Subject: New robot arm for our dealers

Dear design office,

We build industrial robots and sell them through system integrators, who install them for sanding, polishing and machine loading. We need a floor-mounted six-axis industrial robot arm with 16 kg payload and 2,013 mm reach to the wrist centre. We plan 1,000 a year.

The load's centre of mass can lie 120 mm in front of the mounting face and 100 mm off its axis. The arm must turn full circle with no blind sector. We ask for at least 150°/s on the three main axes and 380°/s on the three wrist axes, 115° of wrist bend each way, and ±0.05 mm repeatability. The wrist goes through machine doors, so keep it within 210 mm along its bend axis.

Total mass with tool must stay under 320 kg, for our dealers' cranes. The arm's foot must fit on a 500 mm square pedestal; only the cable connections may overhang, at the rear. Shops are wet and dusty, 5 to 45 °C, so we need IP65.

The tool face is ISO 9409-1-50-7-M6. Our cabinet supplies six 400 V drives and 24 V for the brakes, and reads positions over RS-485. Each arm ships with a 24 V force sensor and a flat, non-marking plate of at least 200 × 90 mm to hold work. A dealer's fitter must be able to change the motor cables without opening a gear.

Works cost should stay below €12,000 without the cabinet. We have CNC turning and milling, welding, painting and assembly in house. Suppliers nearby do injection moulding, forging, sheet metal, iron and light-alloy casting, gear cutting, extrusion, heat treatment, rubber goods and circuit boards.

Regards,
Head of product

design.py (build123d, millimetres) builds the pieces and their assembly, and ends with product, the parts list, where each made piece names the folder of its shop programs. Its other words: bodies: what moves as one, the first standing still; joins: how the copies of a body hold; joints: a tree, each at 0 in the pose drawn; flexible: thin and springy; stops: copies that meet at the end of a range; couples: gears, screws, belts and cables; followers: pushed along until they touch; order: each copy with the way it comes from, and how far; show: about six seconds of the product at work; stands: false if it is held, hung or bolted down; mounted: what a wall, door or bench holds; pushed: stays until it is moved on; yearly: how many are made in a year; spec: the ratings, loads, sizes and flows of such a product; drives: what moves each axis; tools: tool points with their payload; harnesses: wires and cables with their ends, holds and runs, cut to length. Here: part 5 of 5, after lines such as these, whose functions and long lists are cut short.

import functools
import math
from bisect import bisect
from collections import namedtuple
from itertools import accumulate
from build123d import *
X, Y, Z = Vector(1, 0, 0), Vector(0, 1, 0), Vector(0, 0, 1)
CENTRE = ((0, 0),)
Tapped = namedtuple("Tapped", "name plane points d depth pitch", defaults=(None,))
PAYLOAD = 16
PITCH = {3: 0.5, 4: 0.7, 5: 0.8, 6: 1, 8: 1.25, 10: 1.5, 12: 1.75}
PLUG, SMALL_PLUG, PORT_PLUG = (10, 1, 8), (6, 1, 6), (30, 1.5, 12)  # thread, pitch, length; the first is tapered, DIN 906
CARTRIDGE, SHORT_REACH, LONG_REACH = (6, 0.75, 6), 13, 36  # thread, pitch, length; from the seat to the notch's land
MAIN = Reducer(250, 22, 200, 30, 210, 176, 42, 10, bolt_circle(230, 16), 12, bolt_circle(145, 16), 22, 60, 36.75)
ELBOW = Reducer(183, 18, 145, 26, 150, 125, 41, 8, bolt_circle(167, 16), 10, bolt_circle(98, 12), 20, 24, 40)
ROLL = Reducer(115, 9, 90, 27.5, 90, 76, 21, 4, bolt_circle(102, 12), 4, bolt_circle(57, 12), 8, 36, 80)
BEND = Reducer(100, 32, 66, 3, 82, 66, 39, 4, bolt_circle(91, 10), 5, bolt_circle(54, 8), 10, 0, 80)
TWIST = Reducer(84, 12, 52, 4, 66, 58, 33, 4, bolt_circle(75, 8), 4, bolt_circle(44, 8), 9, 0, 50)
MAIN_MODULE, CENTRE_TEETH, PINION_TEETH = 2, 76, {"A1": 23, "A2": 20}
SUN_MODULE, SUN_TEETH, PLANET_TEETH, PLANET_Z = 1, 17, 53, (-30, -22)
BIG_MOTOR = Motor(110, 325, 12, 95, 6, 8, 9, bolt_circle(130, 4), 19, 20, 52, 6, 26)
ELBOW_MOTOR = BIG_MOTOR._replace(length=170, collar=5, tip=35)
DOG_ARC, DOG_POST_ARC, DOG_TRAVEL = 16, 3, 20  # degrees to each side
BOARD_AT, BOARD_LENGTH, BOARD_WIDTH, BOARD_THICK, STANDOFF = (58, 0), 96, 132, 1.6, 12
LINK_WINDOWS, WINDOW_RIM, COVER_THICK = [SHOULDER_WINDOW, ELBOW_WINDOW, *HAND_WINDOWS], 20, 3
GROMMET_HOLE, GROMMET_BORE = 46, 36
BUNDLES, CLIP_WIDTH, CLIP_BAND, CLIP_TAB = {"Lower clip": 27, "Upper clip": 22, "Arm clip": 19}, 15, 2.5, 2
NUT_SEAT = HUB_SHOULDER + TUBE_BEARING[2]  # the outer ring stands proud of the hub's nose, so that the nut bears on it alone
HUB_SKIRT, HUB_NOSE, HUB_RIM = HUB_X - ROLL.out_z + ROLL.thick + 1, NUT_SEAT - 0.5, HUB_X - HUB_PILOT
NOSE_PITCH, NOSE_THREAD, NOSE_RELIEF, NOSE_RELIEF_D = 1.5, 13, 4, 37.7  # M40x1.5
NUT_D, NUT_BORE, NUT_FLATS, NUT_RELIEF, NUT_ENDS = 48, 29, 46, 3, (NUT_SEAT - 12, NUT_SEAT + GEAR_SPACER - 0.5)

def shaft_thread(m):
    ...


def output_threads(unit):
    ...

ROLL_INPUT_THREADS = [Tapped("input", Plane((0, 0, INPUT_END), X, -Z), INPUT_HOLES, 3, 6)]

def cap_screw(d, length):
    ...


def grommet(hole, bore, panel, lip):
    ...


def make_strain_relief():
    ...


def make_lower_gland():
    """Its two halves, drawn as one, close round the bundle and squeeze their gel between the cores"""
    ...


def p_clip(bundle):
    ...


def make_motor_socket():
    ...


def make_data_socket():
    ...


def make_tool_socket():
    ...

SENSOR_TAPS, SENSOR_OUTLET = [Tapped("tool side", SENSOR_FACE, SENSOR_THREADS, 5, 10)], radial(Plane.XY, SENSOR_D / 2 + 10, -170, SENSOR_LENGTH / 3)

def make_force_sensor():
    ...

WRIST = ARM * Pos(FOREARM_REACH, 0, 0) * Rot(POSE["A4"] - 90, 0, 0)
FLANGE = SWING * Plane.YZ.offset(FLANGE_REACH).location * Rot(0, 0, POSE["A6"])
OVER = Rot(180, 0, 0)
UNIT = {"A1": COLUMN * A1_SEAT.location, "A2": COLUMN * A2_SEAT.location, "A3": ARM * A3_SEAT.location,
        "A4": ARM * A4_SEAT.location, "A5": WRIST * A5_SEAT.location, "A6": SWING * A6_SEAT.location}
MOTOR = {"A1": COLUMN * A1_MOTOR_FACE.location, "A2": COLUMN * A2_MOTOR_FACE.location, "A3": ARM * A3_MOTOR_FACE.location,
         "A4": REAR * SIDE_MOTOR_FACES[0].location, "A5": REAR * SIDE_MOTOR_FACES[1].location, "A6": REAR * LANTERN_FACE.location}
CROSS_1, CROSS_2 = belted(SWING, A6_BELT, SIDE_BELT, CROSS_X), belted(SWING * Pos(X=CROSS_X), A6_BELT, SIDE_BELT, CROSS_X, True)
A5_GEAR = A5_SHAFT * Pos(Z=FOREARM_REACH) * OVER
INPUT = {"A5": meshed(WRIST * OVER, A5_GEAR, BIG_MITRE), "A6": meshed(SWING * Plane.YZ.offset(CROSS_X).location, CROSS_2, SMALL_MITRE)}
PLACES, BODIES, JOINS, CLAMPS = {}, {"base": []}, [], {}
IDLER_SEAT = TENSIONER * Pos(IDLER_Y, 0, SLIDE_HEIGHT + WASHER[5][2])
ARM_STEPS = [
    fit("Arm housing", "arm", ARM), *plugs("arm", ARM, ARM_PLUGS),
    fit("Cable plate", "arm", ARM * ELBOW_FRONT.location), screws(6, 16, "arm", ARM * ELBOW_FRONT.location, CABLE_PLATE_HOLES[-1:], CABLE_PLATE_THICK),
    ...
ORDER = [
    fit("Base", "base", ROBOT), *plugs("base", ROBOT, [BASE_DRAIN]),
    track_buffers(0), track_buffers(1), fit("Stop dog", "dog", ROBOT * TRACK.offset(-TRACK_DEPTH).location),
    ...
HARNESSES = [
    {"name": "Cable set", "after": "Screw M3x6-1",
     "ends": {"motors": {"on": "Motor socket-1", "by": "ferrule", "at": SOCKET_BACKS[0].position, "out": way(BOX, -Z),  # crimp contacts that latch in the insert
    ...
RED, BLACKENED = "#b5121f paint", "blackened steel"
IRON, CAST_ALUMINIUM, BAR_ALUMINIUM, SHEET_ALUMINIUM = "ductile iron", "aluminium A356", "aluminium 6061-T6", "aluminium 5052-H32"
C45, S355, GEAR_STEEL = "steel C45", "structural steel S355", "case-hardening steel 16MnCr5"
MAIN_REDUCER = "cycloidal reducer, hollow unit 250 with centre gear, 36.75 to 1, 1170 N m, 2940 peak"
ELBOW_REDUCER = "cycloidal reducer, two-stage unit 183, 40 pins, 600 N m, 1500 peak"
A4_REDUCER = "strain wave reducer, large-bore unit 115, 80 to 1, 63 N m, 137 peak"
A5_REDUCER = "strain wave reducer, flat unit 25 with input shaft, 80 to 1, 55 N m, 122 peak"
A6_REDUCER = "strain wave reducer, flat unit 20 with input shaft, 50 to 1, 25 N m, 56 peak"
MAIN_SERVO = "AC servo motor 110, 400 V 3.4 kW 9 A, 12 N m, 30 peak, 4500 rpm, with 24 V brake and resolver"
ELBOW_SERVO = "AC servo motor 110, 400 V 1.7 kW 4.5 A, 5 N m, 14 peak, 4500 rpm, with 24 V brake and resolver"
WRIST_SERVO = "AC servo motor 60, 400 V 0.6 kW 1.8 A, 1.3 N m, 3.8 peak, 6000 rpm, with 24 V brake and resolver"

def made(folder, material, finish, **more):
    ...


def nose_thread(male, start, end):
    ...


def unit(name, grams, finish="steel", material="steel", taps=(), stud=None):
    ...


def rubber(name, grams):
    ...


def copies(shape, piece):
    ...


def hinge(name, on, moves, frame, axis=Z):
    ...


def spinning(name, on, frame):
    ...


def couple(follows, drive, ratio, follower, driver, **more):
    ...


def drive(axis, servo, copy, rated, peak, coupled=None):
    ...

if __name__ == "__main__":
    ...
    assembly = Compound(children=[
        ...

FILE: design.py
        *copies(p_clip(BUNDLES["Arm clip"]), "Arm clip"),  # Arm clip
        *copies(make_lower_gland(), "Lower gland"),  # Lower gland
        *copies(make_strain_relief(), "Strain relief"),  # Strain relief
        *copies(grommet(GROMMET_HOLE, GROMMET_BORE, COVER_THICK, 4), "Grommet"),  # Grommet
        *copies(make_motor_socket(), "Motor socket"),  # Motor socket
        *copies(make_data_socket(), "Data socket"),  # Data socket
        *copies(make_tool_socket(), "Tool socket"),  # Tool socket
        *copies(make_force_sensor(), "Force sensor"),  # Force sensor
        *copies(cap_screw(3, 6), "Screw M3x6"),  # Screw M3x6
        *copies(cap_screw(3, 8), "Screw M3x8"),  # Screw M3x8
        *copies(cap_screw(3, 10), "Screw M3x10"),  # Screw M3x10
        *copies(cap_screw(4, 10), "Screw M4x10"),  # Screw M4x10
        *copies(cap_screw(4, 12), "Screw M4x12"),  # Screw M4x12
        *copies(cap_screw(4, 14), "Screw M4x14"),  # Screw M4x14
        *copies(cap_screw(4, 16), "Screw M4x16"),  # Screw M4x16
        *copies(cap_screw(4, 20), "Screw M4x20"),  # Screw M4x20
        *copies(cap_screw(4, 30), "Screw M4x30"),  # Screw M4x30
        *copies(cap_screw(4, 40), "Screw M4x40"),  # Screw M4x40
        *copies(cap_screw(5, 8), "Screw M5x8"),  # Screw M5x8
        *copies(cap_screw(5, 10), "Screw M5x10"),  # Screw M5x10
        *copies(cap_screw(5, 16), "Screw M5x16"),  # Screw M5x16
        *copies(cap_screw(5, 20), "Screw M5x20"),  # Screw M5x20
        *copies(cap_screw(5, 25), "Screw M5x25"),  # Screw M5x25
        *copies(cap_screw(5, 30), "Screw M5x30"),  # Screw M5x30
        *copies(cap_screw(6, 10), "Screw M6x10"),  # Screw M6x10
        *copies(cap_screw(6, 16), "Screw M6x16"),  # Screw M6x16
        *copies(cap_screw(6, 20), "Screw M6x20"),  # Screw M6x20
        *copies(cap_screw(6, 25), "Screw M6x25"),  # Screw M6x25
        *copies(cap_screw(6, 30), "Screw M6x30"),  # Screw M6x30
        *copies(cap_screw(6, 40), "Screw M6x40"),  # Screw M6x40
        *copies(cap_screw(6, 45), "Screw M6x45"),  # Screw M6x45
        *copies(cap_screw(8, 25), "Screw M8x25"),  # Screw M8x25
        *copies(cap_screw(8, 35), "Screw M8x35"),  # Screw M8x35
        *copies(cap_screw(8, 40), "Screw M8x40"),  # Screw M8x40
        *copies(cap_screw(10, 40), "Screw M10x40"),  # Screw M10x40
        *copies(cap_screw(12, 40), "Screw M12x40"),  # Screw M12x40
    ])

product = {
    "name": "Six-axis industrial robot arm",
    "yearly": 1000,
    "pieces": {  # a reducer, motor or bearing is bought whole, and listed as the parts that turn against each other
        "Base": made("base", IRON, RED),
        "Floor cover": made("floor_cover", SHEET_ALUMINIUM, "black paint"),
        "Stop dog": made("stop_dog", C45, BLACKENED),
        "Track buffer": made("track_buffer", "TPU", "black rubber"),
        "Track cover": made("track_cover", S355, "zinc steel"),
        "Connector box": made("connector_box", CAST_ALUMINIUM, RED),
        "Box lid": made("box_lid", SHEET_ALUMINIUM, "black paint"),
        "Lid gasket": made("lid_gasket", "rubber NBR", "black rubber"),
        "Resolver board": made("resolver_board", "FR4", "green plastic"),
        "Column": made("column", IRON, RED),
        "Stop pin": made("stop_pin", "alloy steel 42CrMo4", BLACKENED),
        "Cable tube": made("cable_tube", C45, "steel"),
        "Cable liner": made("cable_liner", "acetal (POM)", "black plastic"),
        "A1 pinion": made("a1_pinion", GEAR_STEEL, "steel"),
        "A2 pinion": made("a2_pinion", GEAR_STEEL, "steel"),
        "Shoulder cover": made("shoulder_cover", CAST_ALUMINIUM, RED),
        "Link arm": made("link_arm", IRON, RED),
        "Hub cover": made("hub_cover", SHEET_ALUMINIUM, RED),
        "Elbow cover": made("elbow_cover", SHEET_ALUMINIUM, RED),
        "Hand cover": made("hand_cover", SHEET_ALUMINIUM, RED),
        "Arm housing": made("arm_housing", CAST_ALUMINIUM, RED),
        "A3 pinion": made("a3_pinion", GEAR_STEEL, "steel"),
        "Cable plate": made("cable_plate", S355, "black paint"),
        "Stop bracket": made("stop_bracket", IRON, "black paint"),
        "Harness guide": made("harness_guide", SHEET_ALUMINIUM, "black paint"),
        "Gauge holder": made("gauge_holder", S355, "zinc steel"),
        "Motor flange": made("motor_flange", CAST_ALUMINIUM, RED),
        "Motor guard": made("motor_guard", S355, "zinc steel"),
        "Motor pulley": made("motor_pulley", "aluminium 7075-T6", "aluminium"),
        "Coupling": made("coupling", C45, BLACKENED),
        "Forearm": made("forearm", CAST_ALUMINIUM, RED),
        "A4 shaft": made("a4_shaft", S355, "steel"),
        "Drive flange": made("drive_flange", C45, "steel"),
        "A5 shaft": made("a5_shaft", "hardened shaft steel", "steel"),
        "A6 shaft": made("a6_shaft", "hardened shaft steel", "steel"),
        "Rod steady": made("rod_steady", C45, "steel"),
        "Wrist hub": made("wrist_hub", "aluminium 7075-T6", RED, threads=nose_thread(True, HUB_NOSE, HUB_NOSE - NOSE_THREAD)),
        "Bearing nut": made("bearing_nut", C45, BLACKENED, threads=nose_thread(False, NUT_ENDS[0], NUT_SEAT - NUT_RELIEF)),
        "Spacer ring": made("spacer_ring", C45, "steel"),
        "Wrist body": made("wrist_body", CAST_ALUMINIUM, RED),
        "Wrist buffer": made("wrist_buffer", "TPU", RED.replace("paint", "plastic")),
        "Swing housing": made("swing_housing", CAST_ALUMINIUM, RED),
        "Trunnion": made("trunnion", C45, "steel"),
        "Quill": made("quill", C45, "steel"),
        "Cross shaft": made("cross_shaft", "hardened shaft steel", "steel"),
        "Cheek bush": made("cheek_bush", BAR_ALUMINIUM, "aluminium"),
        "Cheek cap": made("cheek_cap", BAR_ALUMINIUM, RED),
        "Idler slide": made("idler_slide", C45, BLACKENED),
        "Belt gasket": made("belt_gasket", "rubber NBR", "black rubber"),
        "Belt cover": made("belt_cover", CAST_ALUMINIUM, RED),
        "Tool flange": made("tool_flange", C45, BLACKENED),
        "Tool adapter": made("tool_adapter", BAR_ALUMINIUM, "black anodised aluminium"),
        "Tool carrier": made("tool_carrier", BAR_ALUMINIUM, "aluminium"),
        "Tool pad": made("tool_pad", "acetal (POM)", "black plastic"),
        "Mesh shim": made("mesh_shim", "stainless steel 304", "steel"),
        "Main reducer case": unit(MAIN_REDUCER, 9200, RED),
        "Main reducer output": unit(MAIN_REDUCER, 9700, taps=output_threads(MAIN)),
        "Centre gear": unit(MAIN_REDUCER, 2300),
        "Elbow reducer case": unit(ELBOW_REDUCER, 3300, RED),
        "Elbow reducer output": unit(ELBOW_REDUCER, 4900, taps=output_threads(ELBOW)),
        "Crank gear": unit(ELBOW_REDUCER, 240),
        "A4 reducer case": unit(A4_REDUCER, 1450, RED),
        "A4 reducer output": unit(A4_REDUCER, 440, taps=output_threads(ROLL)),
        "A4 wave generator": unit(A4_REDUCER, 210, taps=ROLL_INPUT_THREADS),
        "A5 reducer case": unit(A5_REDUCER, 1050, RED),
        "A5 reducer output": unit(A5_REDUCER, 400, taps=output_threads(BEND)),
        "A5 wave generator": unit(A5_REDUCER, 180),
        "A6 reducer case": unit(A6_REDUCER, 520, RED),
        "A6 reducer output": unit(A6_REDUCER, 290, taps=output_threads(TWIST)),
        "A6 wave generator": unit(A6_REDUCER, 90),
        "Main motor case": unit(MAIN_SERVO, 10500, "black paint", "aluminium"),
        "Main motor rotor": unit(MAIN_SERVO, 3500, taps=shaft_thread(BIG_MOTOR)),
        "Elbow motor case": unit(ELBOW_SERVO, 5400, "black paint", "aluminium"),
        "Elbow motor rotor": unit(ELBOW_SERVO, 1600, taps=shaft_thread(ELBOW_MOTOR)),
        "Wrist motor case": unit(WRIST_SERVO, 1500, "black paint", "aluminium"),
        "Wrist motor rotor": unit(WRIST_SERVO, 500),
        "Big mitre gear": unit("ground Zerol mitre gear, module 2, 20 teeth, case-hardened, bore 20", 65),
        "Small mitre gear": unit("ground Zerol mitre gear, module 1.25, 20 teeth, case-hardened, bore 8, paired for low backlash", 28),
        "A4 pulley": unit("timing pulley HTD 5M, 28 teeth, 9 mm belt, bore 30 with keyway", 37, "aluminium", "aluminium"),
        "A5 pulley": unit("timing pulley HTD 5M, 28 teeth, 9 mm belt, bore 20 with keyway", 39, "aluminium", "aluminium"),
        "Side pulley": unit("timing pulley HTD 3M, 30 teeth, 9 mm belt, bore 8", 26, "aluminium", "aluminium"),
        "Plain pulley": unit("timing pulley HTD 3M, 30 teeth, 9 mm belt, bore 8, without flanges", 22, "aluminium", "aluminium"),
        "Motor belt": rubber("timing belt round-tooth 5 mm, 9 wide, endless, 280 long, 56 teeth", 10),
        "Side belt": rubber("timing belt round-tooth 3 mm, 9 wide, endless, 243 long, 81 teeth", 5),
        "Shaft bearing outer ring": unit("sealed ball bearing 30 x 42 x 7, C3", 17),
        "Shaft bearing inner ring": unit("sealed ball bearing 30 x 42 x 7, C3", 8),
        "Nested bearing outer ring": unit("shielded ball bearing 20 x 27 x 4, 14000 rpm", 4),
        "Nested bearing inner ring": unit("shielded ball bearing 20 x 27 x 4, 14000 rpm", 2),
        "Tube bearing outer ring": unit("sealed ball bearing 20 x 32 x 7, C3", 12),
        "Tube bearing inner ring": unit("sealed ball bearing 20 x 32 x 7, C3", 6),
        "Small bearing outer ring": unit("sealed ball bearing 8 x 16 x 5", 3),
        "Small bearing inner ring": unit("sealed ball bearing 8 x 16 x 5", 1),
        "Cross bearing outer ring": unit("sealed ball bearing 608 C3, 8 x 22 x 7", 9),
        "Cross bearing inner ring": unit("sealed ball bearing 608 C3, 8 x 22 x 7", 3),
        "Swing bearing outer ring": unit("sealed ball bearing 50 x 65 x 7", 35),
        "Swing bearing inner ring": unit("sealed ball bearing 50 x 65 x 7", 16),
        "Needle bearing": unit("drawn cup needle bearing HK0812-2RS, 8 x 12 x 12, sealed and greased", 3.3),
        "Lip seal": rubber("rotary shaft seal 60 x 80 x 8, type A, nbr", 38),
        "Hub seal": rubber("rotary shaft seal 20 x 30 x 5, type A, fkm", 4),
        "Cross shaft seal": rubber("rotary shaft seal 8 x 14 x 4, type A, fkm", 1),
        "Rod seal": rubber("rotary shaft seal 8 x 12 x 3, fkm", 0.5),
        "Fork seal": rubber("rotary shaft seal 50 x 58 x 4, nbr", 4.5),
        "Main reducer O-ring": {"bought": "ORING 195x3"},
        "Elbow reducer O-ring": {"bought": "ORING 140x3"},
        "Motor O-ring": {"bought": "ORING 92x2"},
        "Oil plug": unit("taper screw plug DIN906 M10x1", 4, stud=PLUG),
        "Small plug": {"bought": "ISO4026 M6x6"},
        "Port plug": unit("flush blanking plug M30x1.5, parallel thread, hexagon socket", 19, "aluminium", "aluminium", stud=PORT_PLUG),
        "Reference cartridge": unit("gauge cartridge M6x0.75 with sprung pin and cap, reach 13", 5, stud=CARTRIDGE),
        "Long cartridge": unit("gauge cartridge M6x0.75 with sprung pin and cap, reach 36", 6, stud=CARTRIDGE),
        **dict.fromkeys(("Shoulder buffer", "Elbow buffer"), unit("stop buffer 40 x 40, polyurethane 95 Shore A on a steel washer, for M8", 60, "black rubber", "TPU")),
        "End washer": unit("shaft end washer 6.6 x 24 x 2, hardened", 7),
        "Lock washer": unit("serrated lock washer DIN6798 A 5.3", 0.3),
        "Lock washer M6": unit("serrated lock washer DIN6798 A 6.4", 0.4),
        "Washer M4": {"bought": "ISO7089 M4"},
        "Washer M5": {"bought": "ISO7089 M5"},
        "Washer M6": {"bought": "ISO7089 M6"},
        "Idler outer ring": unit("smooth belt idler 18 x 10, bore 5, with ball bearing", 9),
        "Idler inner ring": unit("smooth belt idler 18 x 10, bore 5, with ball bearing", 3),
        "Snap ring": {**unit("shaft snap ring SW 20", 1, BLACKENED, "spring steel"), "flexible": True},
        "Shim ring": unit("bearing shim ring 8 x 10.4 x 1", 0.3),
        "Dowel 5": {"bought": "ISO2338 5x12"},
        "Dowel 6": {"bought": "ISO2338 6x12"},
        "Dowel 8": {"bought": "ISO2338 8x20"},
        **{f"Spring pin {length}": {**unit(f"slotted spring pin ISO 8752 2.5 x {length}, heavy duty, 4.38 kN", length / 40, BLACKENED, "spring steel"), "flexible": True} for length in (8, 16, 30)},
        "Key": unit("parallel key DIN6885 A 3 x 3 x 10, steel C45", 0.66),
        "Set screw": {"bought": "ISO4026 M4x5"},
        "Standoff": unit("hexagon standoff M3 x 12, male and female", 2, "brass", "brass", [Tapped("board", Plane.XY.offset(STANDOFF), CENTRE, 3, 7)], (3, PITCH[3], 6)),
        **{name: unit(f"cushioned harness clamp {d}, steel band, for M6", 5 + d / 2, "black rubber") for name, d in BUNDLES.items()},
        "Lower gland": unit("split flange cable gland 58 x 58 for cables with plugs, with a gel seal that opens again, IP66", 60, "black plastic", "PA6"),
        "Strain relief": rubber("slit push-in rubber grommet, hole 14, gripping 4, panel 4", 2),
        "Grommet": rubber("slit rubber grommet, hole 46, bore 36, panel 3", 14),
        "Motor socket": unit("heavy-duty panel socket 24B, 46 crimp contacts, 16 A 500 V, on a frame with earth terminals", 330, "grey paint", "aluminium"),
        "Data socket": unit("M23 flange socket, 6 contacts, screened, 8 A 160 V", 45, "nickel", "brass"),
        "Tool socket": unit("M12 feed-through flange socket, 4 contacts", 35, "nickel", "brass"),
        "Force sensor": unit("six-axis force and torque sensor 62 x 30, 24 V 2 W", 320, "#66748c paint", "aluminium", SENSOR_TAPS),
        **{name: {"bought": name.replace("Screw", "ISO4762"), "finish": BLACKENED} for name in PLACES if name.startswith("Screw")},
    },
    "bodies": BODIES,
    "joins": JOINS,

    "joints": [
        hinge("A1", "base", "column", UNIT["A1"], -Z), hinge("A2", "column", "link", UNIT["A2"], -Z), hinge("A3", "link", "arm", UNIT["A3"], -Z),
        hinge("A4", "arm", "wrist", UNIT["A4"]), hinge("A5", "wrist", "swing", WRIST), hinge("A6", "swing", "flange", UNIT["A6"]),
        {**hinge("dog", "base", "dog", UNIT["A1"], -Z), "range": [-DOG_TRAVEL, DOG_TRAVEL]},
        *[spinning(f"{axis} centre gear", "column", UNIT[axis] * OVER) for axis in ("A1", "A2")],
        *[spinning(f"{axis} rotor", "column", MOTOR[axis]) for axis in ("A1", "A2")],
        *[spinning(f"{axis} rotor", "arm", MOTOR[axis]) for axis in ("A3", "A4", "A5")],
        spinning("A6 rotor", "wrist", MOTOR["A6"]),  # its motor stands on the arm, on the axis of A4; its turns are counted against the wrist
        *[spinning(f"crank {k + 1}", "link", place * OVER) for k, place in enumerate(PLACES["Crank gear"])],
        spinning("A4 shaft", "arm", UNIT["A4"]), spinning("A5 shaft", "wrist", A5_GEAR), spinning("A5 input", "wrist", INPUT["A5"]),
        spinning("cross shaft 1", "wrist", CROSS_1), spinning("cross shaft 2", "swing", CROSS_2), spinning("A6 input", "swing", INPUT["A6"]),
        spinning("idler", "swing", IDLER_SEAT),
    ],
    # The ranges are the controller's. The buffers of A1, A2, A3 and A5 lie a degree or two beyond them
    # With the rated load at full speed, A1 brings 1320 J, which squeeze two blocks by 76 mm with 35 kN; A3 brings 190 J: 18 mm, 22 kN.
    # Those of A2 and A5 hold the drive's peak torque, and catch a third of full speed. A buffer that has taken a crash is renewed.
    "stops": [{"joint": "dog", "at": end, "between": ["Stop dog-1", f"Track buffer-{k}"]} for k, end in enumerate((-DOG_TRAVEL, DOG_TRAVEL), 1)],
    "followers": [{"joint": "dog", "between": ["Stop dog-1", "Stop pin-1"], "pushed": True}],
    "couples": [
        couple("A1 centre gear", "A1", -MAIN.ratio, "Centre gear-1", "Main reducer output-1", unit=True),
        couple("A1 rotor", "A1 centre gear", -CENTRE_TEETH / PINION_TEETH["A1"], "A1 pinion-1", "Centre gear-1"),
        couple("A2 centre gear", "A2", MAIN.ratio, "Centre gear-2", "Main reducer output-2", unit=True),
        couple("A2 rotor", "A2 centre gear", -CENTRE_TEETH / PINION_TEETH["A2"], "A2 pinion-1", "Centre gear-2"),
        *[couple(f"crank {k}", "A3", ELBOW.ratio, f"Crank gear-{k}", "Elbow reducer case-1", unit=True) for k in (1, 2, 3)],
        couple("A3 rotor", "crank 1", -PLANET_TEETH / SUN_TEETH - 1 / ELBOW.ratio, "A3 pinion-1", "Crank gear-1"),  # the sun meshes with all three, whose carrier turns too
        couple("A4 shaft", "A4", -ROLL.ratio, "A4 wave generator-1", "A4 reducer output-1", unit=True),
        couple("A4 rotor", "A4 shaft", None, "Motor pulley-1", "A4 pulley-1", belt="Motor belt-1"),
        couple("A5 input", "A5", BEND.ratio, "A5 wave generator-1", "A5 reducer output-1", unit=True),
        couple("A5 shaft", "A5 input", -1, "Big mitre gear-1", "Big mitre gear-2"),
        couple("A5 rotor", "A5 shaft", None, "Motor pulley-2", "A5 pulley-1", belt="Motor belt-2"),
        couple("A6 input", "A6", -TWIST.ratio, "A6 wave generator-1", "A6 reducer output-1", unit=True),
        couple("cross shaft 2", "A6 input", -1, "Small mitre gear-3", "Small mitre gear-4"),
        couple("cross shaft 1", "cross shaft 2", None, "Side pulley-1", "Plain pulley-1", belt="Side belt-1"),  # bending A5 also turns this shaft, by A5's own angle
        couple("idler", "cross shaft 2", None, "Idler outer ring-1", "Plain pulley-1", belt="Side belt-1", crossed=True),
        couple("A6 rotor", "cross shaft 1", -1, "Small mitre gear-1", "Small mitre gear-2"),
    ],
    # The A6 motor follows both A4 and A5, of which one is named
    "drives": [drive("A1", "Main motor", 1, 1170, 2940), drive("A2", "Main motor", 2, 1170, 2940), drive("A3", "Elbow motor", 1, 530, 1450),
               drive("A4", "Wrist motor", 2, 63, 137), drive("A5", "Wrist motor", 3, 55, 122, "A4"), drive("A6", "Wrist motor", 1, 25, 56, "A4")],
    "tools": [{"on": "Tool flange-1", "at": FLANGE.position, "payload_kg": PAYLOAD}],
    "harnesses": HARNESSES,
    "order": ORDER,
    "stands": False,
    "mounted": ["Base-1"],  # on four M20 anchors, inside a fence whose gate stops the drives
    "show": [
        {"move": {"A1": -70, "A2": 35, "A3": -10, "A4": -90, "A5": 60, "A6": 40}, "seconds": 1.3},
        {"move": {"A2": 48, "A3": -14, "A5": 50}, "seconds": 0.6},
        {"move": {"A1": -30, "A2": 0, "A3": -25, "A5": 100, "A6": 90}, "seconds": 0.9},
        {"move": {"A1": 120, "A2": 25, "A3": -35, "A4": 30, "A5": -40, "A6": -160}, "seconds": 1.7},
        {"move": {"A1": 0, "A2": 0, "A3": 0, "A4": 0, "A5": 0, "A6": 0}, "seconds": 1.5},
    ],
    "spec": {"grams": 257000, "volts": 400, "ip": 65, "mates": [["Tool flange-1", "PCD 50"]]},
}
